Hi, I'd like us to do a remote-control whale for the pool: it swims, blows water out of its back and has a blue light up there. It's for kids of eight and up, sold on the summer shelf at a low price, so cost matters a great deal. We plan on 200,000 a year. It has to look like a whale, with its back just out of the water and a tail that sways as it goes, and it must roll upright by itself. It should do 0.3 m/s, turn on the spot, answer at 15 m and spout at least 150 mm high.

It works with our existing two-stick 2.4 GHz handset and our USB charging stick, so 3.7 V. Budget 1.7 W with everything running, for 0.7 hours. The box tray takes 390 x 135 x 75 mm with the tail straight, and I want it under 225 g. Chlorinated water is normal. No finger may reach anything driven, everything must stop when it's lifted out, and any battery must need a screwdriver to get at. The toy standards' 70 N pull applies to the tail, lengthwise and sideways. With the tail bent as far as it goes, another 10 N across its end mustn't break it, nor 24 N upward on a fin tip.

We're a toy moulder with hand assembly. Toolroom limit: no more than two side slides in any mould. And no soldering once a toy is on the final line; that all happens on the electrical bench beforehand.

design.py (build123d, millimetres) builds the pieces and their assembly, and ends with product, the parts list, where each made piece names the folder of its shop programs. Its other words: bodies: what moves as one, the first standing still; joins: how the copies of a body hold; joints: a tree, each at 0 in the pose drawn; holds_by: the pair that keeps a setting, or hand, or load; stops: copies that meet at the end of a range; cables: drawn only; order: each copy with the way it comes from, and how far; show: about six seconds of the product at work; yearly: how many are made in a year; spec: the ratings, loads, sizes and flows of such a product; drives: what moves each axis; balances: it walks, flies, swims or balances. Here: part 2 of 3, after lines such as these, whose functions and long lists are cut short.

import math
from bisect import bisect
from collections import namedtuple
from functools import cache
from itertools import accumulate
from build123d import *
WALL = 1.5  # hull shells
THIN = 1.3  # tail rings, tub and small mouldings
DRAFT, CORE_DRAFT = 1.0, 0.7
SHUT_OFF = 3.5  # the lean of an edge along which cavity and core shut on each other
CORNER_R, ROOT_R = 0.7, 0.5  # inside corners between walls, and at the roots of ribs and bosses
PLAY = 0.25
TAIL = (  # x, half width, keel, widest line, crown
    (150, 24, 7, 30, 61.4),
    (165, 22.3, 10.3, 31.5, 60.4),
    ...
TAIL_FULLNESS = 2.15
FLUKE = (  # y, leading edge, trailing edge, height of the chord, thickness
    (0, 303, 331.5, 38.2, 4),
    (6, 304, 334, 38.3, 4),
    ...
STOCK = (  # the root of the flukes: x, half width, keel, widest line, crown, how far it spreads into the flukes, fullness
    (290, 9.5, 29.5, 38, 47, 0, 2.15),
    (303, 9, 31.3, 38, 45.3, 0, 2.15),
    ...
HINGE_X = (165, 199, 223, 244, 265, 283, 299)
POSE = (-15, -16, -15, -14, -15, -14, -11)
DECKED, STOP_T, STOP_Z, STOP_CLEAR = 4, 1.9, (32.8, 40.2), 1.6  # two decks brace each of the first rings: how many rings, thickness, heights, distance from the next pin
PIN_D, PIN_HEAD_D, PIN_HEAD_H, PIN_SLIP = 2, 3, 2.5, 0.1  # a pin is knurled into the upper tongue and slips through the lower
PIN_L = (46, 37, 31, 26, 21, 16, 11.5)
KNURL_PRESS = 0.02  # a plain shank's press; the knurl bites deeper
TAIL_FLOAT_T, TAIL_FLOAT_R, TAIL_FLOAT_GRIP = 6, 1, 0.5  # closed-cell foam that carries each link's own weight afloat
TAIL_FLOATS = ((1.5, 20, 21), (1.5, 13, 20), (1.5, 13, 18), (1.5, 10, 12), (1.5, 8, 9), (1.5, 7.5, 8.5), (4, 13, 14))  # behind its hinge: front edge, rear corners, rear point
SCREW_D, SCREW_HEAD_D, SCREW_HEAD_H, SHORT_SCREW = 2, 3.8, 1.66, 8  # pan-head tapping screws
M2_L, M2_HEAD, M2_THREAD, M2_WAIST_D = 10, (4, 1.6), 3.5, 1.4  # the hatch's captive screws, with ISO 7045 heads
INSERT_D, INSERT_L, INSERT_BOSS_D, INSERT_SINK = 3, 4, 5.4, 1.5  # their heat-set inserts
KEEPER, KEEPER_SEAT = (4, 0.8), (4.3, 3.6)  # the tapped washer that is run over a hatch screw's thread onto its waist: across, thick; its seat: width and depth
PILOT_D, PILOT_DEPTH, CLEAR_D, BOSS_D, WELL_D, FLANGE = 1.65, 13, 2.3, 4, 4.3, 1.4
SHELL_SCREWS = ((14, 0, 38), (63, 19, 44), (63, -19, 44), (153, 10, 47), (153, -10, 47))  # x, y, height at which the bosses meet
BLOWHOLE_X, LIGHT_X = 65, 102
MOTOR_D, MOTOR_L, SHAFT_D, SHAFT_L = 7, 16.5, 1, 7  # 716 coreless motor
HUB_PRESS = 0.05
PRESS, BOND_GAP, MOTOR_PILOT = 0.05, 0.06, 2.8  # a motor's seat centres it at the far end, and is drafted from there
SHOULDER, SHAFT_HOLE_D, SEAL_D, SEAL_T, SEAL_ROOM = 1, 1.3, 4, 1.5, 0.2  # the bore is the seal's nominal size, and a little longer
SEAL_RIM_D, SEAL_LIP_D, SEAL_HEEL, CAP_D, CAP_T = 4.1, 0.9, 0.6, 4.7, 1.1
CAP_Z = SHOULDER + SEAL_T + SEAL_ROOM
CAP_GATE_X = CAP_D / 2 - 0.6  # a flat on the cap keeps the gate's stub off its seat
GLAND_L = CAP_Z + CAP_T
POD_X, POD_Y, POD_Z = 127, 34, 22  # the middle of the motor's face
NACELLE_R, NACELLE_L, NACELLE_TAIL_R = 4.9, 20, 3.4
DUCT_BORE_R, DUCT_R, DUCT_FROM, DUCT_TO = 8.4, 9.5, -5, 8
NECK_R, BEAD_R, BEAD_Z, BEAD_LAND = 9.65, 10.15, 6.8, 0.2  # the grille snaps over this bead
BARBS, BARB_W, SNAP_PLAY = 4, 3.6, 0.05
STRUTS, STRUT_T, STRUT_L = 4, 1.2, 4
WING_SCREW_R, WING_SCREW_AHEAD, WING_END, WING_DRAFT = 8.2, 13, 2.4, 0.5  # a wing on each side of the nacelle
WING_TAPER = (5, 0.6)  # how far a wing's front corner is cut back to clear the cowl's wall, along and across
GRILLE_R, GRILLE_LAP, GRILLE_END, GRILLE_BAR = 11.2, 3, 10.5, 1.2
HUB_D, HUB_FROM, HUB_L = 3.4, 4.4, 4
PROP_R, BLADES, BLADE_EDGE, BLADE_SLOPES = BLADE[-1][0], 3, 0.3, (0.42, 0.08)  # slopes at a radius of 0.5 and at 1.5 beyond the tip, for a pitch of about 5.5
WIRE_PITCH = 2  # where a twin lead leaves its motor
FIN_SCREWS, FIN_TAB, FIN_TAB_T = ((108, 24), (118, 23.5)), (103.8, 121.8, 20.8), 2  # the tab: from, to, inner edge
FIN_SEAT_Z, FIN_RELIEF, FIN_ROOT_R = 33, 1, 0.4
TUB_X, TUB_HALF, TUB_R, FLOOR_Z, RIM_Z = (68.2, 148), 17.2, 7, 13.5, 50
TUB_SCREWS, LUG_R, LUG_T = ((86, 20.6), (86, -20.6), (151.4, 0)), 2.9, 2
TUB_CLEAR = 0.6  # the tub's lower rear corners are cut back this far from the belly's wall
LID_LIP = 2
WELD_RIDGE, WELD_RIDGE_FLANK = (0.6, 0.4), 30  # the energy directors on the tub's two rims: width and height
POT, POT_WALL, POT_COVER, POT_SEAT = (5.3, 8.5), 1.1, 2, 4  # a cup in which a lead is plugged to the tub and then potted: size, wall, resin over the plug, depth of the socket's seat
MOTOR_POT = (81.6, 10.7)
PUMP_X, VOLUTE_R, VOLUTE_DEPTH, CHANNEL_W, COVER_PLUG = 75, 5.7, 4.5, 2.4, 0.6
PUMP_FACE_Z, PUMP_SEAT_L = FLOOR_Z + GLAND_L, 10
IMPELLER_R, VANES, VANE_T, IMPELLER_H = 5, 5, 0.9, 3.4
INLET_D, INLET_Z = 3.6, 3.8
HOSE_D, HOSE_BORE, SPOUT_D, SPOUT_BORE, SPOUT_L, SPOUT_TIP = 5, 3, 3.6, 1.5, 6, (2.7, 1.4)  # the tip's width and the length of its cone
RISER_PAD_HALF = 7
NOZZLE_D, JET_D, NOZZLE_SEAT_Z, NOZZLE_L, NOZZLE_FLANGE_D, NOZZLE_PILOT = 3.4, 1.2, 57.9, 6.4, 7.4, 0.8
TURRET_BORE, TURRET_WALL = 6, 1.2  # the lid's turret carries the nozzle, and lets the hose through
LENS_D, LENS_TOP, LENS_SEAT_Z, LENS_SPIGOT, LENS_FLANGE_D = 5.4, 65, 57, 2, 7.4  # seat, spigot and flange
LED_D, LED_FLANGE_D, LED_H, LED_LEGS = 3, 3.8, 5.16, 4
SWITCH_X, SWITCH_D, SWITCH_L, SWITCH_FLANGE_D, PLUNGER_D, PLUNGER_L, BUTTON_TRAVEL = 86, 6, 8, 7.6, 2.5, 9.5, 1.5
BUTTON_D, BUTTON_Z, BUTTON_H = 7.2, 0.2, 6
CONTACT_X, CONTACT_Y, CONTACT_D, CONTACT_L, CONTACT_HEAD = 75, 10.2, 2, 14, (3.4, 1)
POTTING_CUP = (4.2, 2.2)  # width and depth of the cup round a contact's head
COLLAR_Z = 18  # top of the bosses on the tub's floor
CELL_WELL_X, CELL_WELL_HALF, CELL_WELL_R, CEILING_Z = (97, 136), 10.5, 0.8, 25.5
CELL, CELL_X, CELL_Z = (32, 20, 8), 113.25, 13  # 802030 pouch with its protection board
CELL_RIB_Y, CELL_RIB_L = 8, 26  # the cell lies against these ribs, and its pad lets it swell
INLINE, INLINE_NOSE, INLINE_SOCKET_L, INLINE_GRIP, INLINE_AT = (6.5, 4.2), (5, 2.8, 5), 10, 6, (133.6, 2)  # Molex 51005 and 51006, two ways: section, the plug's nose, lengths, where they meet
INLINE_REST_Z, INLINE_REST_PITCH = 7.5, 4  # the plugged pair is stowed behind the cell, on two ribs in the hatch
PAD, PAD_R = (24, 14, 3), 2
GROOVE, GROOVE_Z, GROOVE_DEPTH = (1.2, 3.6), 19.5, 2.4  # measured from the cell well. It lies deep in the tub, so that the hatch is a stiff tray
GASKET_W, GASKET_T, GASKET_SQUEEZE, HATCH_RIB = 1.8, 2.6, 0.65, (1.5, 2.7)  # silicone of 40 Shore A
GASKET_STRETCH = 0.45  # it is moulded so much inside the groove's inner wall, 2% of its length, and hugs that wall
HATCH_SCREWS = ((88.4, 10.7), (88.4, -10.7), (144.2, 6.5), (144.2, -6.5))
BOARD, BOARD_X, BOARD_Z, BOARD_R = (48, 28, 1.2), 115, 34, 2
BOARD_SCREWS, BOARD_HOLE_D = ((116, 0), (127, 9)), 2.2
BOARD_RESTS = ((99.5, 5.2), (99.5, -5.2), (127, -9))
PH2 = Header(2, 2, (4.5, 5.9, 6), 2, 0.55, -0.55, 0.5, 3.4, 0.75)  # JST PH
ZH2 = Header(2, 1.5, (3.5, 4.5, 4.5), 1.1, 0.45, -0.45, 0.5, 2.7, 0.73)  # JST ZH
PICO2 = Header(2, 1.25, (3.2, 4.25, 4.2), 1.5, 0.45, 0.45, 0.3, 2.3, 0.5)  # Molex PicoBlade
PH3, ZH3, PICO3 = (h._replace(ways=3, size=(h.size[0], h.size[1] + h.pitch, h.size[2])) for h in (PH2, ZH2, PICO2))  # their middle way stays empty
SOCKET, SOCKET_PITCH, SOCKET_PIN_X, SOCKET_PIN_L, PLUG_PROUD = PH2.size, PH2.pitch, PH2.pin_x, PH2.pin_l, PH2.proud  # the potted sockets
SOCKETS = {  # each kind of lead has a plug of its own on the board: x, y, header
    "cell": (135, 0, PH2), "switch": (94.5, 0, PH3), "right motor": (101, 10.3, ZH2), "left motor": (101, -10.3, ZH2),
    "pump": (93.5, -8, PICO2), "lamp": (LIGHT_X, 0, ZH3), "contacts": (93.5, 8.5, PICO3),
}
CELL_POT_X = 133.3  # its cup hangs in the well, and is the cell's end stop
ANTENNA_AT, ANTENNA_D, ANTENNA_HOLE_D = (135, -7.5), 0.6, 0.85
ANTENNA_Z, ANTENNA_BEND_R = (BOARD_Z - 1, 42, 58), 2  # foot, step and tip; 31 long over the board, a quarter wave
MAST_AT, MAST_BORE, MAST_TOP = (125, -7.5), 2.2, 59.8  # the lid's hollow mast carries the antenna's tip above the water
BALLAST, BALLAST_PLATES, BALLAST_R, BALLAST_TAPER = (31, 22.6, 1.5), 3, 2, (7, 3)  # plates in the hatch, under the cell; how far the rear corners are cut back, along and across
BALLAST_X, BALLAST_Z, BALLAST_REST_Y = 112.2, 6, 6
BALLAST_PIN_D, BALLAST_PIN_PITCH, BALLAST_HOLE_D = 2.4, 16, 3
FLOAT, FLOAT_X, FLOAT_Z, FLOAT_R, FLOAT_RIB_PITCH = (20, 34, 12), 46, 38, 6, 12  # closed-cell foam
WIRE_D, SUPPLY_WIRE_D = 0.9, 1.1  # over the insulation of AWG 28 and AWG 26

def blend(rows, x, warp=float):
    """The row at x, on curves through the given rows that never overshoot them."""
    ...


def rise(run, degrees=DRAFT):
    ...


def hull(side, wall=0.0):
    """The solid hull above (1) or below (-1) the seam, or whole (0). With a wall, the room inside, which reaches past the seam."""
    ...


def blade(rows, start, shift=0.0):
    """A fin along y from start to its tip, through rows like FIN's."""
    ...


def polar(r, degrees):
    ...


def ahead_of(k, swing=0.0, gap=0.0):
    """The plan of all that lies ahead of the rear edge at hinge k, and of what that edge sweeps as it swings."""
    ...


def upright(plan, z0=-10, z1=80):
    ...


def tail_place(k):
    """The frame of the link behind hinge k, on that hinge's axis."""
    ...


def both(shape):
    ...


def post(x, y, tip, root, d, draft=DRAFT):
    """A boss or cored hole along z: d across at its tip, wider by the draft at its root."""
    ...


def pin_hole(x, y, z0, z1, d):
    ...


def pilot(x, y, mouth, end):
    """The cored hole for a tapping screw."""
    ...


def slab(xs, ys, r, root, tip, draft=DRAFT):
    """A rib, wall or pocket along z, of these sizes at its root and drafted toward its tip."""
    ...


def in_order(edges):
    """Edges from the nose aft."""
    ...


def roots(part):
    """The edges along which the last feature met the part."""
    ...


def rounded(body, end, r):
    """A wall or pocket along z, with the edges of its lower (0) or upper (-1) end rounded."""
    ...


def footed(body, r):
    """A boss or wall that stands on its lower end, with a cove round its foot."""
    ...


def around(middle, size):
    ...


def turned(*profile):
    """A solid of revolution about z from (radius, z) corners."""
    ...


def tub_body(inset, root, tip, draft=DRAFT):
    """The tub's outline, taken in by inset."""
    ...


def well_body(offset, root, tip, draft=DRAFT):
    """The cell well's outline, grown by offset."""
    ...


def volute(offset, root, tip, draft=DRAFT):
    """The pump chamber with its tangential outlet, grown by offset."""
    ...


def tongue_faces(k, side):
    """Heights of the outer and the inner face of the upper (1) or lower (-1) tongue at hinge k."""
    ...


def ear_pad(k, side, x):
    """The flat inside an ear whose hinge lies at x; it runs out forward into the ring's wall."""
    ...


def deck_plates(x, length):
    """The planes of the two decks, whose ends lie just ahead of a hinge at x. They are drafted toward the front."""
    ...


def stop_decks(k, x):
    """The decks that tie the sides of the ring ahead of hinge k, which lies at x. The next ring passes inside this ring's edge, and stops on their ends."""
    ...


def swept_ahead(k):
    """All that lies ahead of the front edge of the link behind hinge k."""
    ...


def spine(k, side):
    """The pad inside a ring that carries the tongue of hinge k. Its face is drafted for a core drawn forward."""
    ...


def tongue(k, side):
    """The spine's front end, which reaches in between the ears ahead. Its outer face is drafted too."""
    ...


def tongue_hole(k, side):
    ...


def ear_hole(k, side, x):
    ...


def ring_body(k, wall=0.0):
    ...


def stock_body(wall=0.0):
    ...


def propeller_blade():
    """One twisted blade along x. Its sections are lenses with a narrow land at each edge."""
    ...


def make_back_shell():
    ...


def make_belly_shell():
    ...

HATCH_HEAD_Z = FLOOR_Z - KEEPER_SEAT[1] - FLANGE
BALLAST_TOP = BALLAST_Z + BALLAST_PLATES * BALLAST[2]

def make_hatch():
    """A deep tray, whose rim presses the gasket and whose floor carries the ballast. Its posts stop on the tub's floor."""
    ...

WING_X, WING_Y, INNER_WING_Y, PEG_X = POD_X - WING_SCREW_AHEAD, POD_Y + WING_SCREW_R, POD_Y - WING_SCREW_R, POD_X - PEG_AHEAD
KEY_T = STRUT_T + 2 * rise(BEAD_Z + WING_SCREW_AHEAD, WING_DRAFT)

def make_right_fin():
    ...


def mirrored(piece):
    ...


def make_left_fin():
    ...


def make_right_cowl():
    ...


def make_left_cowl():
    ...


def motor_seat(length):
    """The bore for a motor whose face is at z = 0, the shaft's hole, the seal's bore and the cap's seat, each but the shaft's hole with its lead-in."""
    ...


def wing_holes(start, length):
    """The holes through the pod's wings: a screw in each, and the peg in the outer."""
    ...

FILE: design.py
def make_pod():
    """Duct and nacelle in one. The shaft points along +z, the outer wing along +x."""
    lean = rise(DUCT_TO - DUCT_FROM, CORE_DRAFT)
    with BuildPart() as pod:
        add(turned((0, -NACELLE_L), (NACELLE_R - 0.15, -NACELLE_L), (NACELLE_R, DUCT_FROM), (NACELLE_R - 0.1, DUCT_FROM + STRUT_L), (NACELLE_TAIL_R, GLAND_L), (0, GLAND_L)))
        add(turned((DUCT_BORE_R, DUCT_FROM), (DUCT_R, DUCT_FROM), (NECK_R, BEAD_Z), (BEAD_R, BEAD_Z), (BEAD_R, BEAD_Z + BEAD_LAND),
                   (NECK_R, DUCT_TO), (DUCT_BORE_R + lean, DUCT_TO)))
        with PolarLocations(0, STRUTS):
            add(slab((NACELLE_R - 0.7, DUCT_BORE_R + 0.6), around(0, STRUT_T), 0, DUCT_FROM, DUCT_FROM + STRUT_L))
        # The wings run on along the duct as the grille's keys
        wing = slab((NACELLE_R - 0.9, WING_SCREW_R + WING_END + 0.2), around(0, KEY_T), 0, BEAD_Z, -WING_SCREW_AHEAD - WING_END, WING_DRAFT)
        front = wing.faces().sort_by(Axis.Z)[0]
        wing = wing.chamfer(WING_TAPER[1], WING_TAPER[0], [front.edges().sort_by(Axis.X)[-1]], front)
        with PolarLocations(0, 2):
            add(wing - pin_hole(0, 0, DUCT_FROM, DUCT_TO, DUCT_BORE_R + DUCT_R))
        add(motor_seat(NACELLE_L), mode=Mode.SUBTRACT)
        add(wing_holes(-STRUT_T, 2 * STRUT_T), mode=Mode.SUBTRACT)
    return pod.part


def key_slots():
    slot = slab((DUCT_BORE_R, GRILLE_R + 1), around(0, KEY_T + 2 * PLAY + 0.2), 0, DUCT_TO - GRILLE_LAP, BEAD_Z + PLAY, SHUT_OFF)
    return [slot, slot.mirror(Plane.YZ)]


def barb_windows():
    """The notches in the grille's rim, through which its barbs are moulded."""
    r, ledge = BEAD_R + 2 * SNAP_PLAY, BEAD_Z - PLAY
    window = slab((DUCT_BORE_R - 1, GRILLE_R), around(0, BARB_W + 0.7), 0, GRILLE_END, ledge, SHUT_OFF) & post(0, 0, ledge, GRILLE_END, 2 * r, CORE_DRAFT)
    return [Rot(0, 0, 360 * (n + 0.5) / BARBS) * window for n in range(BARBS)]


def make_grille():
    start, lip, bore, ledge = DUCT_TO - GRILLE_LAP, NECK_R + SNAP_PLAY, BEAD_R + SNAP_PLAY, BEAD_Z - PLAY
    barb = turned((bore + 0.1, start), (bore + 0.5, start), (bore + 0.5, ledge), (lip, ledge), (lip, ledge - 0.5)) & slab((0, GRILLE_R), around(0, BARB_W), 0, ledge, start)
    with BuildPart() as grille:
        add(turned((bore + 0.1, start), (GRILLE_R + 0.1, start), (GRILLE_R, GRILLE_END - 0.3), (GRILLE_R - 0.3, GRILLE_END), (DUCT_BORE_R + 0.2, GRILLE_END),
                   (DUCT_BORE_R + 0.25, DUCT_TO), (bore - 0.02, DUCT_TO)))
        with PolarLocations(0, BARBS, start_angle=180 / BARBS):
            add(barb)
        add(barb_windows(), mode=Mode.SUBTRACT)
        add(key_slots(), mode=Mode.SUBTRACT)
        with BuildSketch(Plane.XY.offset(GRILLE_END - GRILLE_BAR)):
            Circle(HUB_D / 2 + 0.3)
            with PolarLocations(0, 2, angular_range=180):
                Rectangle(2 * DUCT_BORE_R + 1, GRILLE_BAR)
        extrude(amount=GRILLE_BAR)
    return grille.part


def shaft_bore():
    """Blind: the shaft's end stops the hub in its place."""
    r = (SHAFT_D - HUB_PRESS) / 2
    return turned((0, HUB_FROM), (r + 0.25, HUB_FROM), (r, HUB_FROM + 0.3), (r, SHAFT_L), (0, SHAFT_L))


@cache
def make_right_propeller():
    """Right-handed: it drives ahead when it turns clockwise, seen from astern."""
    with BuildPart() as propeller:
        add(pin_hole(0, 0, HUB_FROM, HUB_FROM + HUB_L, HUB_D))
        with PolarLocations(0, BLADES):
            add(propeller_blade())
        add(shaft_bore(), mode=Mode.SUBTRACT)
    return propeller.part


def make_left_propeller():
    return mirrored(make_right_propeller())


def make_seal_cap():
    with BuildPart() as cap:
        r = (CAP_D - BOND_GAP) / 2
        add(turned((SHAFT_HOLE_D / 2, 0), (r - 0.15, 0), (r, 0.25), (r, CAP_T), (SHAFT_HOLE_D / 2, CAP_T)))
        split(bisect_by=Plane.YZ.offset(CAP_GATE_X), keep=Keep.BOTTOM)
    return cap.part


def make_motor_potting():
    """Fills the nacelle behind the motor, round its two wires."""
    with BuildPart() as potting:
        add(motor_seat(NACELLE_L))
        split(bisect_by=Plane.XY.offset(-MOTOR_L), keep=Keep.BOTTOM)
        add(both(pin_hole(0, WIRE_PITCH / 2, -NACELLE_L, 0, WIRE_D)), mode=Mode.SUBTRACT)
    return potting.part


# ---------------------------------------------------------------- Tail
def ring(k):
    """Tail ring k, on the axis of the hinge ahead of it."""
    pitch = HINGE_X[k + 1] - HINGE_X[k]
    with BuildPart() as room:
        add(ring_body(k, THIN))
        if k == 0:  # the longest decks run into the wall with a radius
            add(deck_plates(pitch, pitch + 16), mode=Mode.SUBTRACT)
            fillet([edge for edge in roots(room) if edge.bounding_box().size.X > 0.1], CORNER_R)
        for side in (1, -1):
            add(ear_pad(k + 1, side, pitch), mode=Mode.SUBTRACT)
            add(spine(k, side), mode=Mode.SUBTRACT)
    with BuildPart() as part:
        add(ring_body(k))
        add(Pos(pitch, 0, 0) * upright(ahead_of(k + 1)), mode=Mode.INTERSECT)
        add(swept_ahead(k), mode=Mode.SUBTRACT)
        add(room.part, mode=Mode.SUBTRACT)
        if k < DECKED:
            add(stop_decks(k + 1, pitch))
        for side in (1, -1):
            add(tongue(k, side))
            add([tongue_hole(k, side), ear_hole(k + 1, side, pitch)], mode=Mode.SUBTRACT)
    return part.part


def make_ring_1():
    return ring(0)


def make_ring_2():
    return ring(1)


def make_ring_3():
    return ring(2)


def make_ring_4():
    return ring(3)


def make_ring_5():
    return ring(4)


def make_ring_6():
    return ring(5)


def make_flukes():
    k = len(HINGE_X) - 1
    with BuildPart() as room:
        add(stock_body(THIN))
        add([spine(k, side) for side in (1, -1)], mode=Mode.SUBTRACT)
    with BuildPart() as flukes:
        add(blade(FLUKE, 0, -HINGE_X[k]))
        add(stock_body())
        add(swept_ahead(k), mode=Mode.SUBTRACT)
        add(room.part, mode=Mode.SUBTRACT)
        for side in (1, -1):
            add(tongue(k, side))
            add(tongue_hole(k, side), mode=Mode.SUBTRACT)
    return flukes.part


def tail_float_outline(k):
    """The plan of the float behind hinge k. It wedges between the link's decks or its sides, and the pin ahead of it shuts it in."""
    front, corner, point = TAIL_FLOATS[k]
    side = []
    for x in (front, corner):
        half, keel, _, crown, *_ = blend(STOCK if k == len(HINGE_X) - 1 else TAIL, HINGE_X[k] + x)
        at_faces = (1 - (TAIL_FLOAT_T / (crown - keel - 2 * THIN)) ** TAIL_FULLNESS) ** (1 / TAIL_FULLNESS)
        side.append((x, round((half - THIN) * at_faces + TAIL_FLOAT_GRIP * (k >= DECKED), 1)))
    return [*[(x, -y) for x, y in side], (point, 0), *reversed(side)]


def tail_float_z(k):
    """It slides in between the decks, or lies at the link's widest."""
    return (sum(STOP_Z) / 2 if k < DECKED else blend(TAIL, HINGE_X[k] + TAIL_FLOATS[k][1] / 2)[2]) - TAIL_FLOAT_T / 2


def make_tail_float(k):
    with BuildPart() as foam:
        with BuildSketch() as plan:
            Polygon(*tail_float_outline(k), align=None)
            fillet(plan.vertices(), TAIL_FLOAT_R)
        extrude(amount=TAIL_FLOAT_T)
    return foam.part


def headed(d, length, head_d, head_h):
    """The outline of a headed pin: the head stands on z = 0, the shank points down."""
    return (0, -length), (d / 2 - 0.2, -length), (d / 2, 0.3 - length), (d / 2, 0), (head_d / 2, 0), (head_d / 2, head_h - 0.3), (head_d / 2 - 0.3, head_h), (0, head_h)


def make_hinge_pin(k):
    """Its head turns in the upper ear of hinge k, and its tip in the lower."""
    with BuildPart() as pin:
        add(turned(*headed(PIN_D, PIN_L[k], PIN_HEAD_D, PIN_HEAD_H)))
    return pin.part


# ---------------------------------------------------------------- Dry tub and pump
PUMP = Plane((PUMP_X, 0, PUMP_FACE_Z), x_dir=(1, 0, 0), z_dir=(0, 0, -1)).location
COVER_Z = FLOOR_Z - VOLUTE_DEPTH - COVER_PLUG
DECK_Z = CEILING_Z + THIN
INSERT_Z = FLOOR_Z + INSERT_SINK
INSERT_BOSS_Z = INSERT_Z + INSERT_L + 1 + THIN
POT_DEPTH = POT_COVER + PLUG_PROUD + SOCKET[2]
POTS = [(MOTOR_POT[0], MOTOR_POT[1], FLOOR_Z), (MOTOR_POT[0], -MOTOR_POT[1], FLOOR_Z), (CELL_POT_X, 0, GROOVE_Z - GROOVE_DEPTH)]  # the mouths for right motor, left motor and cell


def spout(z, way):
    """The outline of a hose spigot from its root at z. Its tip enters the hose freely, and its cone stretches it."""
    r, (tip_d, cone) = SPOUT_D / 2, SPOUT_TIP
    return (r + 0.1, z), (r, z + way * (SPOUT_L - cone)), (tip_d / 2, z + way * SPOUT_L)


def pot_room():
    """The cup round a plug, from its mouth at z = 0 up to the socket's seat."""
    return slab(around(0, POT[0]), around(0, POT[1]), 0.3, 0, POT_DEPTH - POT_SEAT)


def pot_body(grow, foot, top):
    return slab(around(0, POT[0] + 2 * grow), around(0, POT[1] + 2 * grow), 0.3 + grow, foot, top, CORE_DRAFT)


def riser_pad(foot_x, top_x):
    """The strip of the tub's front wall behind the hose, which is drafted upward."""
    with BuildPart() as pad:
        for x, z in ((foot_x, FLOOR_Z), (top_x, RIM_Z)):
            with BuildSketch(Plane.XY.offset(z)):
                with Locations((x, 0)):
                    Rectangle(TUB_X[0] + 1.2 - x, 2 * (RISER_PAD_HALF + rise(z - FLOOR_Z, SHUT_OFF)), align=(Align.MIN, Align.CENTER))
        loft(ruled=True)
    return pad.part


def make_tub():
    """As welded, with the ridges on its two rims melted down."""
    floor, ribs, shelf = FLOOR_Z + THIN, GROOVE_Z - GROOVE_DEPTH, GROOVE_Z + THIN
    with BuildPart() as tub:
        add(tub_body(0, RIM_Z, FLOOR_Z))
        add(hull(0, WALL + TUB_CLEAR), mode=Mode.INTERSECT)
        with BuildSketch(Plane.XY.offset(RIM_Z - LUG_T)):
            for x, y in TUB_SCREWS:
                SlotCenterPoint((x, y - math.copysign(2, y)) if y else (x - 2, y), (x, y), 2 * LUG_R)
        extrude(amount=LUG_T)
        add(riser_pad(TUB_X[0] - rise(RIM_Z - FLOOR_Z, CORE_DRAFT), TUB_X[0]))
        add(rounded(tub_body(THIN, RIM_Z, floor), 0, CORNER_R), mode=Mode.SUBTRACT)
        for x, y in HATCH_SCREWS:  # a web from each insert's boss to its neighbours
            ends = (MOTOR_POT[0], CELL_WELL_X[0] - GROOVE[1]) if x < CELL_X else (CELL_WELL_X[1] + GROOVE[1], x)
            add(slab(ends, around(y, INSERT_BOSS_D - 0.4), 0, floor, shelf))
        # Cell well, with the channel for the hatch's rim and gasket
        add(footed(well_body(GROOVE[1] + THIN + 0.2, floor, shelf + CORNER_R), CORNER_R))
        add(rounded(tub_body(THIN, RIM_Z, shelf), 0, CORNER_R), mode=Mode.SUBTRACT)
        add(rounded(well_body(GROOVE[1] + rise(GROOVE_Z - FLOOR_Z), FLOOR_Z, GROOVE_Z), -1, ROOT_R), mode=Mode.SUBTRACT)
        add(well_body(GROOVE[0], GROOVE_Z, ribs, 0))
        fillet(in_order(tub.edges(Select.LAST).group_by(Axis.Z)[-1]), ROOT_R)
        add(rounded(well_body(THIN, GROOVE_Z, DECK_Z), -1, ROOT_R))
        fillet(roots(tub), CORNER_R)
        add(rounded(well_body(0, ribs, CEILING_Z), -1, ROOT_R), mode=Mode.SUBTRACT)
        add(both(slab(around(CELL_X, CELL_RIB_L), around(CELL_RIB_Y, THIN), 0.5, CEILING_Z, CELL_Z + CELL[2])))
        fillet(in_order(tub.edges(Select.LAST).group_by(Axis.Z)[-1]), ROOT_R)
        add([post(x, y, INSERT_BOSS_Z, FLOOR_Z + THIN / 2, INSERT_BOSS_D) for x, y in HATCH_SCREWS])
        # Cups for the three leads that come from outside
        for x, y, z in POTS:
            roof = z + POT_DEPTH + POT_WALL
            if y:
                add(Pos(x, y, 0) * pot_body(POT_WALL + 0.2, z + THIN / 2, roof))
            else:
                add([Pos(x, y, 0) * pot_body(POT_WALL + 0.1, CEILING_Z, end) for end in (z, roof)])
        for at in POTS:
            with Locations(at):
                add(pot_room(), mode=Mode.SUBTRACT)
                add(slab(around(0, SOCKET[0] + 0.2), around(0, SOCKET[1] + 0.2), 0, POT_DEPTH - POT_SEAT, POT_DEPTH, CORE_DRAFT), mode=Mode.SUBTRACT)
                add(slab(around(SOCKET_PIN_X, 1.6), around(0, SOCKET_PITCH + 1.6), 0, POT_DEPTH, POT_DEPTH + 2, 0), mode=Mode.SUBTRACT)
        add([post(x, y, INSERT_Z + INSERT_L + 1, INSERT_Z, INSERT_D - 0.11, 0.6) for x, y in HATCH_SCREWS], mode=Mode.SUBTRACT)
        add([post(x, y, INSERT_Z, FLOOR_Z, INSERT_D + 0.2) for x, y in HATCH_SCREWS], mode=Mode.SUBTRACT)
        # Board
        add([post(x, y, BOARD_Z, DECK_Z, BOSS_D) for x, y in BOARD_SCREWS] + [post(x, y, BOARD_Z, DECK_Z, 2) for x, y in BOARD_RESTS])
        add([pilot(x, y, BOARD_Z, DECK_Z) for x, y in BOARD_SCREWS], mode=Mode.SUBTRACT)
        # Pump
        add(post(PUMP_X, 0, PUMP_FACE_Z + PUMP_SEAT_L, FLOOR_Z, MOTOR_D + 2.2))
        add(slab((TUB_X[0] + 1, PUMP_X), around(0, 4), 0, FLOOR_Z, PUMP_FACE_Z + PUMP_SEAT_L - 1))
        add(volute(THIN, FLOOR_Z, COVER_Z))
        add(volute(THIN, FLOOR_Z, floor) - pin_hole(PUMP_X, 0, FLOOR_Z, floor, CAP_D + 2))
        add(volute(0, COVER_Z, FLOOR_Z), mode=Mode.SUBTRACT)
        add(PUMP * motor_seat(PUMP_SEAT_L), mode=Mode.SUBTRACT)
        add(Pos(BLOWHOLE_X, 0, 0) * turned((0, floor), *spout(floor, 1), (0, floor + SPOUT_L)))
        add(post(BLOWHOLE_X, 0, floor + SPOUT_L, FLOOR_Z, SPOUT_BORE, CORE_DRAFT), mode=Mode.SUBTRACT)
        # Switch and water contacts
        add([post(SWITCH_X, 0, COLLAR_Z, FLOOR_Z, SWITCH_D + 2.4), *both(post(CONTACT_X, CONTACT_Y, COLLAR_Z + POTTING_CUP[1], FLOOR_Z, POTTING_CUP[0] + 2))])
        add(both(post(CONTACT_X, CONTACT_Y, COLLAR_Z, COLLAR_Z + POTTING_CUP[1], POTTING_CUP[0])), mode=Mode.SUBTRACT)
        add([post(SWITCH_X, 0, FLOOR_Z + THIN / 2, COLLAR_Z, SWITCH_D + 0.1, CORE_DRAFT), pin_hole(SWITCH_X, 0, FLOOR_Z, COLLAR_Z, SWITCH_D + 0.1), *both(pin_hole(CONTACT_X, CONTACT_Y, FLOOR_Z, COLLAR_Z, CONTACT_D - KNURL_PRESS))], mode=Mode.SUBTRACT)
        add([pin_hole(x, y, RIM_Z - LUG_T, RIM_Z, CLEAR_D) for x, y in TUB_SCREWS], mode=Mode.SUBTRACT)
    return tub.part


def moulded_tub():
    """The tub as it leaves its mould. An energy director runs round the middle of the lid's rim and of the pump cover's; in the weld it melts, and spreads over the rim."""
    (width, high), flank = WELD_RIDGE, WELD_RIDGE_FLANK
    inner, outer = around(THIN / 2, width)
    melt = (width - rise(high, flank)) * high / THIN
    lid_rim, cover_rim = RIM_Z - melt, COVER_Z + melt
    with BuildPart() as tub:
        add(make_tub())
        add([tub_body(-0.05, lid_rim, RIM_Z, 0), volute(THIN, cover_rim, COVER_Z, 0)], mode=Mode.SUBTRACT)
        add(tub_body(inner, lid_rim, lid_rim + high, flank) - tub_body(outer, lid_rim, lid_rim + high, -flank))
        add(volute(outer, cover_rim, cover_rim - high, flank) - volute(inner, cover_rim, cover_rim - high, -flank))
    return tub.part


def make_lid():
    top, turret = RIM_Z + THIN, TURRET_BORE + 2 * TURRET_WALL
    with BuildPart() as lid:
        add(tub_body(0, RIM_Z, top))
        add(tub_body(THIN + 0.1, RIM_Z, RIM_Z - LID_LIP, 3))
        add(tub_body(THIN + 1.1, RIM_Z - LID_LIP, RIM_Z), mode=Mode.SUBTRACT)
        add(post(LIGHT_X, 0, LENS_SEAT_Z, RIM_Z, LENS_D + 2.6))
        add(post(*MAST_AT, MAST_TOP, RIM_Z, MAST_BORE + 2.2))
        # The nozzle's turret stands on an ear ahead of the weld
        add(slab((BLOWHOLE_X - turret / 2 - 0.6, TUB_X[0] + TUB_R), around(0, turret + 1.2), turret / 2 + 0.5, RIM_Z, top))
        add(post(BLOWHOLE_X, 0, NOZZLE_SEAT_Z, RIM_Z, turret))
        add(post(BLOWHOLE_X, 0, NOZZLE_SEAT_Z, RIM_Z, TURRET_BORE, 0.6), mode=Mode.SUBTRACT)
        add(post(*MAST_AT, MAST_TOP - 1.1, RIM_Z, MAST_BORE), mode=Mode.SUBTRACT)
        add(post(LIGHT_X, 0, LENS_SEAT_Z, RIM_Z, LENS_D + 0.06, 0.6), mode=Mode.SUBTRACT)
    return lid.part


def make_plug_potting(wire_d):
    """Fills a cup over its plug, round the two wires."""
    with BuildPart() as potting:
        add(pot_room())
        add(slab(around(0, SOCKET[0]), around(0, SOCKET[1]), 0, POT_COVER, POT_DEPTH, 0), mode=Mode.SUBTRACT)
        add(both(pin_hole(0, SOCKET_PITCH / 2, 0, POT_COVER, wire_d)), mode=Mode.SUBTRACT)
    return potting.part


def make_pump_cover():
    with BuildPart() as cover:
        add(volute(THIN, COVER_Z, COVER_Z - THIN))
        add(volute(-0.08, COVER_Z, COVER_Z + COVER_PLUG))
        add(post(PUMP_X, 0, INLET_Z, COVER_Z - THIN, INLET_D + 2.1))
        add(post(PUMP_X, 0, INLET_Z, COVER_Z + COVER_PLUG, INLET_D), mode=Mode.SUBTRACT)
    return cover.part


def make_impeller():
    """On the pump motor's face, like a propeller."""
    with BuildPart() as impeller:
        add(pin_hole(0, 0, HUB_FROM, HUB_FROM + VANE_T, 2 * IMPELLER_R))
        with BuildSketch(Plane.XY.offset(HUB_FROM)):
            Circle(HUB_D / 2 - 0.4)
            with PolarLocations((IMPELLER_R + 1.9) / 2, VANES):
                Rectangle(IMPELLER_R - 2.5, VANE_T)
        extrude(amount=IMPELLER_H)
        add(shaft_bore(), mode=Mode.SUBTRACT)
    return impeller.part


def make_nozzle():
    """Its flange bears on the lid's turret at z = 0, and its cone finds the blowhole."""
    with BuildPart() as nozzle:
        pilot_r = (TURRET_BORE - BOND_GAP) / 2
        add(turned((JET_D / 2, NOZZLE_L), (NOZZLE_D / 2 - 0.4, NOZZLE_L), (NOZZLE_D / 2, NOZZLE_L - 0.6), (NOZZLE_D / 2 + 0.06, THIN), (NOZZLE_FLANGE_D / 2, THIN),
                   (NOZZLE_FLANGE_D / 2, 0), (pilot_r, 0), (pilot_r, 0.3 - NOZZLE_PILOT), (pilot_r - 0.2, -NOZZLE_PILOT), *spout(-NOZZLE_PILOT, -1),
                   (SPOUT_BORE / 2 + 0.05, -NOZZLE_PILOT - SPOUT_L), (JET_D / 2 + 0.08, NOZZLE_L - 2), (JET_D / 2, NOZZLE_L - 1.5)))
    return nozzle.part


HOSE_Z = (FLOOR_Z + THIN + 0.5, NOZZLE_SEAT_Z - NOZZLE_PILOT - 0.5)


def make_hose():
    with BuildPart() as hose:
        with BuildSketch():
            Circle(HOSE_D / 2)
            Circle(HOSE_BORE / 2, mode=Mode.SUBTRACT)
        extrude(amount=HOSE_Z[1] - HOSE_Z[0])
    return hose.part


def make_lens():
    """Its flange lies on the lid's turret at z = 0."""
    top, r = LENS_TOP - LENS_SEAT_Z, LENS_D / 2
    with BuildPart() as lens:
        add(turned((LED_D / 2 + 0.08, -LENS_SPIGOT), (r, -LENS_SPIGOT), (r, 0), (LENS_FLANGE_D / 2, 0), (LENS_FLANGE_D / 2, 1.1), (r, 1.1), (r - 0.1, top), (0, top),
                   (0, top - 1.6), (LED_D / 2 - 0.02, top - 1.6)))
        fillet(lens.edges().group_by(Axis.Z)[-1], 1.4)
    return lens.part


def make_button():
    """A hard cap, glued on the switch's plunger. It runs clear in the flooded belly; the switch itself is sealed."""
    with BuildPart() as button:
        add(post(0, 0, 0, BUTTON_H, BUTTON_D - 0.2))
        fillet(button.edges().group_by(Axis.Z)[0], 0.8)
        add(pin_hole(0, 0, FLOOR_Z - 1 - PLUNGER_L - BUTTON_Z, BUTTON_H, PLUNGER_D + BOND_GAP), mode=Mode.SUBTRACT)
    return button.part


def make_contact():
    with BuildPart() as contact:
        add(turned(*headed(CONTACT_D, CONTACT_L, *CONTACT_HEAD)))
    return contact.part


def make_gasket():
    """As moulded, before it is stretched and squeezed."""
    with BuildPart() as gasket:
        add(well_body(GROOVE[0] - GASKET_STRETCH + GASKET_W, 0, GASKET_T, 0))
        add(well_body(GROOVE[0] - GASKET_STRETCH, 0, GASKET_T, 0), mode=Mode.SUBTRACT)
        fillet(gasket.edges().filter_by(Axis.Z, reverse=True), GASKET_W / 2 - 0.1)
    return gasket.part


def plate(size, r):
    with BuildPart() as part:
        with BuildSketch():
            RectangleRounded(*size[:2], r)
        extrude(amount=size[2])
    return part.part


def make_cell_pad():
    return plate(PAD, PAD_R)


def make_float():
    return plate(FLOAT, FLOAT_R)


def ballast_outline():
    (a, b), (along, across) = (size / 2 for size in BALLAST[:2]), BALLAST_TAPER
    side = [(-a, b), (a - along, b), (a, b - across)]
    return [*[(x, -y) for x, y in side], *reversed(side)]


def make_ballast():
    with BuildPart() as ballast:
        with BuildSketch() as plan:
            Polygon(*ballast_outline(), align=None)
            fillet(plan.vertices(), BALLAST_R)
        extrude(amount=BALLAST[2])
        with GridLocations(BALLAST_PIN_PITCH, 0, 2, 1):
            Hole(BALLAST_HOLE_D / 2)
    return ballast.part


def header_pins(x, y, header):
    """The places of a header's pins, from pin 1 on."""
    return [(x + header.pin_x, y + (n - (header.ways - 1) / 2) * header.pitch) for n in range(header.ways)]


def make_board():
    with BuildPart() as board:
        add(plate(BOARD, BOARD_R))
        with Locations([(x - BOARD_X, y) for x, y in BOARD_SCREWS]):
            Hole(BOARD_HOLE_D / 2)
        for x, y, header in SOCKETS.values():
            with Locations(header_pins(x - BOARD_X, y, header)):
                Hole(header.hole_d / 2)
        with Locations((ANTENNA_AT[0] - BOARD_X, ANTENNA_AT[1])):
            Hole(ANTENNA_HOLE_D / 2)
    return board.part


# ---------------------------------------------------------------- Bought parts
def cross_recess(z):
    with BuildPart() as recess:
        with BuildSketch(Plane.XY.offset(z)):
            with PolarLocations(0, 2, angular_range=180):
                Rectangle(2, 0.45)
        extrude(amount=-0.9)
    return recess.part

def make_screw():
    with BuildPart() as screw:
        add(turned((0, -SHORT_SCREW), (0.2, -SHORT_SCREW), (SCREW_D / 2, 1.6 - SHORT_SCREW), (SCREW_D / 2, 0), (SCREW_HEAD_D / 2, 0), (SCREW_HEAD_D / 2, 0.96), (1.3, SCREW_HEAD_H), (0, SCREW_HEAD_H)))
        add(cross_recess(SCREW_HEAD_H), mode=Mode.SUBTRACT)
    return screw.part


def make_hatch_screw():
    with BuildPart() as screw:
        r, (head_d, head_h) = SCREW_D / 2, M2_HEAD
        add(turned((0, -M2_L), (r - 0.25, -M2_L), (r, 0.25 - M2_L), (r, M2_THREAD - M2_L), (M2_WAIST_D / 2, M2_THREAD - M2_L), (M2_WAIST_D / 2, 0),
                   (head_d / 2, 0), (head_d / 2, 0.7), (1.2, head_h), (0, head_h)))
        add(cross_recess(head_h), mode=Mode.SUBTRACT)
    return screw.part


def make_insert():
    with BuildPart() as insert:
        add(pin_hole(0, 0, -INSERT_L, 0, INSERT_D))
        Hole(SCREW_D / 2)
    return insert.part


def make_keeper():
    with BuildPart() as keeper:
        add(pin_hole(0, 0, 0, KEEPER[1], KEEPER[0]))
        Hole(SCREW_D / 2)
    return keeper.part


def make_antenna():
    with BuildPart() as antenna:
        (foot, step, tip), jog = ANTENNA_Z, MAST_AT[0] - ANTENNA_AT[0]
        with BuildLine(Plane.XZ):
            FilletPolyline((0, foot), (0, step), (jog, step), (jog, tip), radius=ANTENNA_BEND_R)
        with BuildSketch(Plane.XY.offset(foot)):
            Circle(ANTENNA_D / 2)
        sweep()
    return antenna.part


def make_motor():
    with BuildPart() as motor:
        add(pin_hole(0, 0, -MOTOR_L, 0, MOTOR_D))
        chamfer(motor.edges().group_by(Axis.Z)[-1], 0.3)
        add(pin_hole(0, 0, 1.5 - MOTOR_L, 0, SHAFT_D + 0.04), mode=Mode.SUBTRACT)
        add(pin_hole(0, 0, 3 - MOTOR_L, -2, MOTOR_D - 0.9), mode=Mode.SUBTRACT)
    return motor.part


def make_rotor():
    with BuildPart() as rotor:
        add(pin_hole(0, 0, 1.6 - MOTOR_L, SHAFT_L, SHAFT_D))
        chamfer(rotor.edges().group_by(Axis.Z)[-1], 0.2)
        add(pin_hole(0, 0, 3.1 - MOTOR_L, -2.1, MOTOR_D - 1.3))
    return rotor.part


def make_shaft_seal():
    """A lip ring as sold, with lip and rim unpressed. The groove between them holds grease and faces the water."""
    rim, lip, clear = SEAL_RIM_D / 2, SEAL_LIP_D / 2, SHAFT_HOLE_D / 2
    with BuildPart() as seal:
        add(turned((clear, 0), (rim - 0.15, 0), (rim, 0.3), (rim, SEAL_T), (rim - 0.5, SEAL_T), (rim - 0.6, SEAL_HEEL), (clear + 0.3, SEAL_HEEL),
                   (lip + 0.25, SEAL_T), (lip, SEAL_T), (lip, SEAL_T - 0.2), (clear, SEAL_HEEL)))
    return seal.part


def make_switch():
    """Its flange bears on the tub's floor at z = 0."""
    with BuildPart() as switch:
        add(turned((PLUNGER_D / 2 + 0.03, -1), (SWITCH_FLANGE_D / 2, -1), (SWITCH_FLANGE_D / 2, 0), (SWITCH_D / 2, 0), (SWITCH_D / 2, SWITCH_L), (0, SWITCH_L),
                   (0, 4 + BUTTON_TRAVEL), (PLUNGER_D / 2 + 0.55, 4 + BUTTON_TRAVEL), (PLUNGER_D / 2 + 0.55, 3), (PLUNGER_D / 2 + 0.03, 3)))
        add(both(pin_hole(0, SOCKET_PITCH / 2, SWITCH_L, SWITCH_L + 2, 0.8)))
    return switch.part


def make_plunger():
    with BuildPart() as plunger:
        add(pin_hole(0, 0, -1 - PLUNGER_L, 3, PLUNGER_D))
        add(pin_hole(0, 0, 3, 4, PLUNGER_D + 1))
    return plunger.part


def make_lamp():
    with BuildPart() as lamp:
        add(pin_hole(0, 0, 1, LED_H, LED_D))
        fillet(lamp.edges().group_by(Axis.Z)[-1], 1.4)
        add(pin_hole(0, 0, 0, 1, LED_FLANGE_D))
        add(both(pin_hole(0, 1.25, -LED_LEGS, 0, 0.5)))
    return lamp.part


def make_cell():
    with BuildPart() as cell:
        Box(*CELL, align=(Align.CENTER, Align.CENTER, Align.MIN))
        fillet(cell.edges().filter_by(Axis.X), 1.5)
    return cell.part


def plug_nose(header, grip=0.0):
    """The keyed part of a plug, and the pocket that it enters."""
    deep, wide, high = header.size
    with BuildPart() as nose:
        add(slab(around(0, deep - 2 * header.wall), around(0, wide - 2 * header.wall + grip), 0, WALL, high, 0))
        add(slab((0, deep / 2), around(0, 1), 0, WALL + 1, high, 0))
    return nose.part


def make_socket(header):
    with BuildPart() as socket:
        Box(*header.size, align=(Align.CENTER, Align.CENTER, Align.MIN))
        add(plug_nose(header), mode=Mode.SUBTRACT)
        add([pin_hole(x, y, -header.pin_l, 0, header.pin_d) for x, y in header_pins(0, 0, header)])
    return socket.part


def make_plug(header):
    deep, wide, high = header.size
    with BuildPart() as plug:
        add(plug_nose(header, PRESS))
        add(slab(around(0, deep), around(0, wide), 0, high, high + header.proud, 0))
    return plug.part


def inline_nose(grip=0.0):
    """The nose of the cell's plug, with its key, and the pocket that it enters."""
    width, high, length = INLINE_NOSE
    with BuildPart() as nose:
        add(slab((-length, 0), around(0, width + grip), 0, -high / 2, high / 2, 0))
        add(slab((-length, 0), around(0, 1), 0, 0, INLINE[1] / 2, 0))
    return nose.part


def make_cell_socket():
    with BuildPart() as socket:
        Box(INLINE_SOCKET_L, *INLINE, align=(Align.MAX, Align.CENTER, Align.CENTER))
        add(inline_nose(), mode=Mode.SUBTRACT)
    return socket.part


def make_cell_plug():
    with BuildPart() as plug:
        Box(INLINE_GRIP, *INLINE, align=(Align.MIN, Align.CENTER, Align.CENTER))
        add(inline_nose(PRESS))
    return plug.part


# ---------------------------------------------------------------- Places
PODS = [Plane((POD_X, way * POD_Y, POD_Z), x_dir=(0, way, 0), z_dir=(1, 0, 0)).location for way in (1, -1)]  # right, left
DRIVES = [*PODS, PUMP]
UPSIDE_DOWN = Rot(180, 0, 0)
BOARD_TOP = BOARD_Z + BOARD[2]
PLUG_TOP = BOARD_TOP + SOCKET[2] + PLUG_PROUD
INLINE_Z = INLINE_REST_Z + INLINE[1] / 2
LAMP_Z = LENS_SEAT_Z - LENS_SPIGOT - 1
ON_BOARD = {name: Pos(x, y, BOARD_TOP) for name, (x, y, _) in SOCKETS.items()}
PH2_PLACES = [ON_BOARD["cell"], *[Pos(x, y, z + POT_DEPTH) * UPSIDE_DOWN for x, y, z in POTS]]
ZH2_PLACES = [ON_BOARD["right motor"], ON_BOARD["left motor"]]
PINS = [tail_place(k) * Pos(0, 0, tongue_faces(k, 1)[0]) for k in range(len(HINGE_X))]
FLOATS = [tail_place(k) * Pos(0, 0, tail_float_z(k)) for k in range(len(HINGE_X))]
SCREWS_UP = [  # driven from below: tub, fins, pods, cowls, shells
    *[(x, y, RIM_Z - LUG_T) for x, y in TUB_SCREWS],
    *[(x, way * y, FIN_SEAT_Z - FIN_TAB_T) for way in (1, -1) for x, y in FIN_SCREWS],
    *[(WING_X, way * INNER_WING_Y, POD_Z - STRUT_T / 2) for way in (1, -1)],
    *[(WING_X, way * WING_Y, POD_Z - STRUT_T / 2 - FLANGE) for way in (1, -1)],
    *[(x, y, z - FLANGE) for x, y, z in SHELL_SCREWS],
]
SCREWS_DOWN = [(x, y, BOARD_TOP) for x, y in BOARD_SCREWS]

if __name__ == "__main__":
    short_screw, motor_potting, plug_potting = make_screw(), make_motor_potting(), make_plug_potting(WIRE_D)
    pod, grille, motor, rotor, seal, cap = make_pod(), make_grille(), make_motor(), make_rotor(), make_shaft_seal(), make_seal_cap()
    contact, ballast = make_contact(), make_ballast()
    socket, plug, motor_socket, motor_plug = make_socket(PH2), make_plug(PH2), make_socket(ZH2), make_plug(ZH2)
    hatch_screw, keeper, insert = make_hatch_screw(), make_keeper(), make_insert()
    assembly = Compound(children=[
        Location() * make_back_shell(),  # Back shell-1
        Location() * make_belly_shell(),  # Belly shell-1
        Location() * make_hatch(),  # Hatch-1
        Location() * make_right_fin(),  # Right fin-1
        Location() * make_left_fin(),  # Left fin-1
        Location() * make_right_cowl(),  # Right cowl-1
        Location() * make_left_cowl(),  # Left cowl-1
        *[place * pod for place in PODS],  # Motor pod
        *[place * grille for place in PODS],  # Duct grille
        PODS[0] * make_right_propeller(),  # Right propeller-1
        PODS[1] * make_left_propeller(),  # Left propeller-1
        PUMP * make_impeller(),  # Impeller-1
        *[place * motor for place in DRIVES],  # Motor
        *[place * rotor for place in DRIVES],  # Motor rotor
        *[place * Pos(0, 0, SHOULDER) * seal for place in DRIVES],  # Shaft seal
        *[place * Pos(0, 0, CAP_Z) * cap for place in DRIVES],  # Seal cap
        *[place * motor_potting for place in PODS],  # Motor potting
        tail_place(0) * make_ring_1(),  # Tail ring 1-1
        tail_place(1) * make_ring_2(),  # Tail ring 2-1
        tail_place(2) * make_ring_3(),  # Tail ring 3-1
        tail_place(3) * make_ring_4(),  # Tail ring 4-1
        tail_place(4) * make_ring_5(),  # Tail ring 5-1
        tail_place(5) * make_ring_6(),  # Tail ring 6-1
        tail_place(6) * make_flukes(),  # Flukes-1
        PINS[0] * make_hinge_pin(0),  # Hinge pin 1-1
        PINS[1] * make_hinge_pin(1),  # Hinge pin 2-1
        PINS[2] * make_hinge_pin(2),  # Hinge pin 3-1
        PINS[3] * make_hinge_pin(3),  # Hinge pin 4-1
        PINS[4] * make_hinge_pin(4),  # Hinge pin 5-1
        PINS[5] * make_hinge_pin(5),  # Hinge pin 6-1
        PINS[6] * make_hinge_pin(6),  # Hinge pin 7-1
        FLOATS[0] * make_tail_float(0),  # Tail float 1-1
        FLOATS[1] * make_tail_float(1),  # Tail float 2-1
        FLOATS[2] * make_tail_float(2),  # Tail float 3-1
        FLOATS[3] * make_tail_float(3),  # Tail float 4-1
        FLOATS[4] * make_tail_float(4),  # Tail float 5-1
        FLOATS[5] * make_tail_float(5),  # Tail float 6-1
        FLOATS[6] * make_tail_float(6),  # Tail float 7-1
        Location() * make_tub(),  # Dry tub-1
        Location() * make_lid(),  # Tub lid-1
        Location() * make_pump_cover(),  # Pump cover-1
        Pos(BLOWHOLE_X, 0, HOSE_Z[0]) * make_hose(),  # Spray hose-1
        Pos(BLOWHOLE_X, 0, NOZZLE_SEAT_Z) * make_nozzle(),  # Nozzle-1
        Pos(LIGHT_X, 0, LENS_SEAT_Z) * make_lens(),  # Lens-1
        Pos(LIGHT_X, 0, LAMP_Z) * make_lamp(),  # Blue LED-1
        Pos(SWITCH_X, 0, FLOOR_Z) * make_switch(),  # Power switch-1
        Pos(SWITCH_X, 0, FLOOR_Z) * make_plunger(),  # Switch plunger-1
        Pos(SWITCH_X, 0, BUTTON_Z) * make_button(),  # Button-1
        *[Pos(CONTACT_X, way * CONTACT_Y, COLLAR_Z) * contact for way in (1, -1)],  # Water contact
        Pos(BOARD_X, 0, BOARD_Z) * make_board(),  # Receiver board-1
        Pos(*ANTENNA_AT, 0) * make_antenna(),  # Antenna-1
        *[place * socket for place in PH2_PLACES],  # Socket
        *[place * plug for place in PH2_PLACES],  # Plug
        ON_BOARD["switch"] * make_socket(PH3),  # Switch lead socket-1
        ON_BOARD["switch"] * make_plug(PH3),  # Switch lead plug-1
        *[place * motor_socket for place in ZH2_PLACES],  # Drive lead socket
        *[place * motor_plug for place in ZH2_PLACES],  # Drive lead plug
        ON_BOARD["pump"] * make_socket(PICO2),  # Pump lead socket-1
        ON_BOARD["pump"] * make_plug(PICO2),  # Pump lead plug-1
        ON_BOARD["lamp"] * make_socket(ZH3),  # Lamp lead socket-1
        ON_BOARD["lamp"] * make_plug(ZH3),  # Lamp lead plug-1
        ON_BOARD["contacts"] * make_socket(PICO3),  # Contact lead socket-1
        ON_BOARD["contacts"] * make_plug(PICO3),  # Contact lead plug-1
        *[Pos(at) * plug_potting for at in POTS[:2]],  # Plug potting
        Pos(POTS[2]) * make_plug_potting(SUPPLY_WIRE_D),  # Supply potting-1
        Pos(*INLINE_AT, INLINE_Z) * Rot(0, 0, 90) * make_cell_socket(),  # Cell socket-1
        Pos(*INLINE_AT, INLINE_Z) * Rot(0, 0, 90) * make_cell_plug(),  # Cell plug-1
        Pos(CELL_X, 0, CELL_Z) * make_cell(),  # Cell-1
        Pos(BALLAST_X, 0, BALLAST_TOP) * make_cell_pad(),  # Cell pad-1
        Pos(0, 0, GROOVE_Z - GASKET_T) * make_gasket(),  # Hatch gasket-1
        *[Pos(BALLAST_X, 0, BALLAST_Z + n * BALLAST[2]) * ballast for n in range(BALLAST_PLATES)],  # Ballast
        Pos(FLOAT_X, 0, FLOAT_Z) * make_float(),  # Float-1
        *[Pos(at) * UPSIDE_DOWN * short_screw for at in SCREWS_UP],  # Short screw
        *[Pos(at) * short_screw for at in SCREWS_DOWN],  # Short screw
        *[Pos(x, y, HATCH_HEAD_Z) * UPSIDE_DOWN * hatch_screw for x, y in HATCH_SCREWS],  # Hatch screw
        *[Pos(x, y, FLOOR_Z - KEEPER_SEAT[1]) * keeper for x, y in HATCH_SCREWS],  # Screw keeper
        *[Pos(x, y, INSERT_Z) * UPSIDE_DOWN * insert for x, y in HATCH_SCREWS],  # Insert
    ])


# ---------------------------------------------------------------- Product
UP, DOWN, AHEAD, ASTERN, LEFT, RIGHT = [0, 0, 1], [0, 0, -1], [-1, 0, 0], [1, 0, 0], [0, -1, 0], [0, 1, 0]
NAVY, WHITE = "#323a56 plastic", "#ecebe6 plastic"
LINKS = ["hull", *[f"ring {n}" for n in range(1, 7)], "flukes"]
LINK_COPIES = ["Back shell-1", *[f"Tail ring {n}-1" for n in range(1, 7)], "Flukes-1"]
PIN_COPIES = [f"Hinge pin {n}-1" for n in range(1, 8)]
FLOAT_COPIES = [f"Tail float {n}-1" for n in range(1, 8)]
ROTORS = {"right propeller": "Right propeller-1", "left propeller": "Left propeller-1", "pump": "Impeller-1"}
MOTOR = "716 coreless DC motor 3.7 V 0.6 W, 20000 rpm, 7 ohm, plain ground 1 mm shaft"
RESIN = {"bought": "epoxy potting compound, thixotropic", "material": "epoxy", "finish": "black plastic"}
SWITCH = "sealed latching push switch 6 mm, IP67, 12 V 3 A"
BOARD_SOCKETS = ["Socket-1", "Switch lead socket-1", "Drive lead socket-1", "Drive lead socket-2", "Pump lead socket-1", "Lamp lead socket-1", "Contact lead socket-1"]
BOARD_PLUGS = ["Plug-1", "Switch lead plug-1", "Drive lead plug-1", "Drive lead plug-2", "Pump lead plug-1", "Lamp lead plug-1", "Contact lead plug-1"]


def made(name, material, finish, **more):
    return {name: {"folder": name.lower().replace(" ", "_"), "material": material, "finish": finish, **more}}


def connector(name, header, plug, amps, grams):
    """The header on the board and the plug on a lead, which weigh about the same."""
    common = {"material": "PA6", "finish": WHITE, "grams": grams}
    return {f"{name} lead socket": {"bought": f"{header}, {amps} A", **common}, f"{name} lead plug": {"bought": f"{plug} plug with crimped contacts, {amps} A", **common}}


def copies(name, first, last):
    return [f"{name}-{n}" for n in range(first, last + 1)]


def put(names, way=None, travel=0):
    return {"put": [names] if isinstance(names, str) else names, **({"from": way, "travel": travel} if way else {})}


def pour(name):
    return {"put": [name], "in_place": "poured"}


def twin(*way, d=WIRE_D, colours=("red", "black")):
    """A lead of two wires. Each step of its way: a point, a direction, and where the first wire lies from the middle."""
    return [{"d": d, "finish": f"{colour} plastic", "through": [["hull", list(Vector(at) + Vector(beside) * side), list(heading)] for at, heading, beside in way]}
            for colour, side in zip(colours, (1, -1))]


def into_plug(name):
    """A lead's two wires end in the outer ways of its plug."""
    x, y, header = SOCKETS[name]
    return (x, y, BOARD_TOP + header.size[2] + header.proud), DOWN, (0, (header.ways - 1) * header.pitch / 2, 0)


def motor_lead(way):
    """From a pod's motor through the belly's notch, in a slack loop beside the tub, to its plug under the tub's floor."""
    (x, y), close, nose, side = MOTOR_POT, WIRE_PITCH / 2, POD_X - NACELLE_L, way * (TUB_HALF + 4.5)
    return twin(
        ((POD_X - MOTOR_L, way * POD_Y, POD_Z), AHEAD, (0, 0, close)),
        ((nose, way * POD_Y, POD_Z), AHEAD, (0, 0, close)),
        ((nose - 3.5, way * (POD_Y - 3.5), POD_Z), (0, -way, 0), (0, 0, close)),
        ((nose - 4, way * (TUB_HALF + 8), POD_Z + 0.5), (-0.2, -way, 0.3), (close, 0, 0)),
        ((nose - 7, side, POD_Z + 8), UP, (close, 0, 0)),
        (((nose + x) / 2 - 3.5, side, POD_Z + 18), AHEAD, (0, 0, close)),
        ((x, side, POD_Z + 8), DOWN, (-close, 0, 0)),
        ((x, way * (TUB_HALF + 2), FLOOR_Z + 1), DOWN, (-close, 0, 0)),
        ((x, way * (y + 4.2), FLOOR_Z - 3.6), (0, -way, 0), (-close, 0, 0)),
        ((x, way * y, FLOOR_Z), UP, (0, way * close, 0)),
        ((x, way * y, FLOOR_Z + POT_COVER), UP, (0, way * close, 0)))


def pot_pins(n):
    """The ends of the pins of the socket in cup n, inside the tub."""
    x, y, z = POTS[n]
    return x + SOCKET_PIN_X, y, z + POT_DEPTH + SOCKET_PIN_L


def up_to_plug(name, at, d=WIRE_D, aside=0):
    """From two terminals on the tub's floor, in a loop over the board's edge."""
    x, y, _ = SOCKETS[name]
    return twin((at, UP, PAIR), ((at[0], at[1] + aside, PLUG_TOP - 2), UP, PAIR),
                (((at[0] + x) / 2, (at[1] + y) / 2 + aside, LOOP_Z), (x - at[0], y - at[1], 0), PAIR), into_plug(name), d=d)


def contact_lead(way):
    (x, y, top), _, beside = into_plug("contacts")
    side = way * beside[1]
    return {"d": WIRE_D, "finish": "yellow plastic", "through": [
        ["hull", [CONTACT_X, way * CONTACT_Y, COLLAR_Z + CONTACT_HEAD[1]], UP], ["hull", [CONTACT_X, way * CONTACT_Y, PLUG_TOP], UP],
        ["hull", [SWITCH_X - 2, (y + side + way * CONTACT_Y) / 2, RIM_Z - 1.5], [x - CONTACT_X, y - way * CONTACT_Y, 0]], ["hull", [x, y + side, top], DOWN]]}


def lamp_lead():
    """It is 70 long and folded under the lid, so that it can be plugged in while the lid lies beside the tub."""
    x, high, low = LIGHT_X, LAMP_Z - LED_LEGS - 3, PLUG_TOP - 3
    return twin(((x, 0, high + 3), DOWN, (0, 1.25, 0)), ((x + 3, 0, high), ASTERN, PAIR), ((x + 25, 0, high), ASTERN, PAIR), ((x + 28.4, 0, (high + low) / 2), DOWN, PAIR),
                ((x + 25, 2, low), AHEAD, PAIR), ((x + 10, 5, low), AHEAD, PAIR), ((x + 5, 5, PLUG_TOP), UP, PAIR), ((x + 1, 3.5, PLUG_TOP + 3), (-0.6, -1, 0), (-0.7, 0.7, 0)),
                into_plug("lamp"), colours=("blue", "black"))


def cell_leads():
    """The tub's flying lead is 40 long, so that its socket hangs well outside the belly, where two hands plug the cell to it. Its slack is folded beside the cup."""
    (x, y), (pot_x, _, mouth), lane, cell_end = INLINE_AT, POTS[2], CELL_RIB_Y, CELL_X + CELL[0] / 2
    front, rear, top, bend_z = cell_end + 1.3, CELL_WELL_X[1] - 1.1, CEILING_Z - 1.2, INLINE_Z + 2.6
    return [
        *twin(((pot_x, 0, mouth + POT_COVER), DOWN, PAIR), ((pot_x, 0, mouth), DOWN, PAIR), (((pot_x + front) / 2, -lane / 2, mouth - 3.5), (-0.3, -1, 0), DOWN),
              ((front, -lane, mouth), UP, LEFT), ((front, -lane, top - 2.2), UP, LEFT), (((front + rear) / 2, -lane, top), ASTERN, LEFT), ((rear, -lane, top - 2.2), DOWN, LEFT),
              ((rear, -lane, mouth), DOWN, LEFT), ((x + 0.5, -CELL_WELL_HALF, bend_z), DOWN, ASTERN), ((x, y - INLINE_SOCKET_L, INLINE_Z), RIGHT, ASTERN), d=SUPPLY_WIRE_D),
        *twin(((cell_end, lane - 0.5, CELL_Z + CELL[2] - 2), ASTERN, PAIR), ((x, lane, mouth - 1), DOWN, PAIR), ((x, CELL_WELL_HALF, bend_z), DOWN, ASTERN),
              ((x, y + INLINE_GRIP, INLINE_Z), LEFT, ASTERN), d=SUPPLY_WIRE_D),
    ]


def drive_steps(n):
    """Seal, cap, motor and wheel of drive n go in along its shaft."""
    out = ASTERN if n < 3 else DOWN
    return [put(f"Shaft seal-{n}", out, 15), put(f"Seal cap-{n}", out, 15), put([f"Motor-{n}", f"Motor rotor-{n}"], [-v for v in out], 45), put(list(ROTORS.values())[n - 1], out, 15)]


def tail_steps():
    """From the flukes forward: a link takes its float, the next ring slides over its tongues, and a pin is pressed through from above."""
    result = [put("Flukes-1")]
    for k in reversed(range(len(HINGE_X))):
        ahead = list(polar(-1, sum(POSE[: k + 1])))
        result.append(put(FLOAT_COPIES[k], ahead, 30))
        if k:
            result.append(put(LINK_COPIES[k], ahead, 20))
        result.append(put(PIN_COPIES[k], UP, PIN_L[k] + 8))
    return result


def swim(*angles, turns, seconds=0.9):
    return {"move": {**{f"tail {k + 1}": a - POSE[k] for k, a in enumerate(angles)}, "right propeller": -720 * turns, "left propeller": 720 * turns, "pump": 900 * turns}, "seconds": seconds}


PAIR = (0, SOCKET_PITCH / 2, 0)
LOOP_Z = PLUG_TOP + 3.5
BOARD_END = BOARD_X + BOARD[0] / 2
BALLAST_COPIES = copies("Ballast", 1, BALLAST_PLATES)

product = {
    "name": "Remote-control spray whale",
    "yearly": 200000,
    "pieces": {
        **made("Back shell", "ABS", NAVY), **made("Belly shell", "ABS", WHITE), **made("Hatch", "ABS", WHITE),
        **made("Right fin", "ABS", NAVY), **made("Left fin", "ABS", NAVY), **made("Right cowl", "ABS", WHITE), **made("Left cowl", "ABS", WHITE),
        **made("Motor pod", "ABS", NAVY), **made("Duct grille", "PP", NAVY),
        **made("Right propeller", "PP", WHITE), **made("Left propeller", "PP", WHITE), **made("Impeller", "acetal (POM)", WHITE),
        **made("Seal cap", "ABS", WHITE),
        **{name: piece for n in range(1, 7) for name, piece in made(f"Tail ring {n}", "ABS", NAVY).items()}, **made("Flukes", "ABS", NAVY),
        **{name: piece for n in range(1, 8) for name, piece in made(f"Hinge pin {n}", "stainless steel 304", "blackened steel").items()},
        **{name: piece for n in range(1, 8) for name, piece in made(f"Tail float {n}", "foam", "black foam").items()},
        **made("Water contact", "stainless steel 304", "nickel"),
        **made("Dry tub", "ABS", "light grey plastic", set=True), **made("Tub lid", "ABS", "light grey plastic"), **made("Pump cover", "ABS", "light grey plastic"),
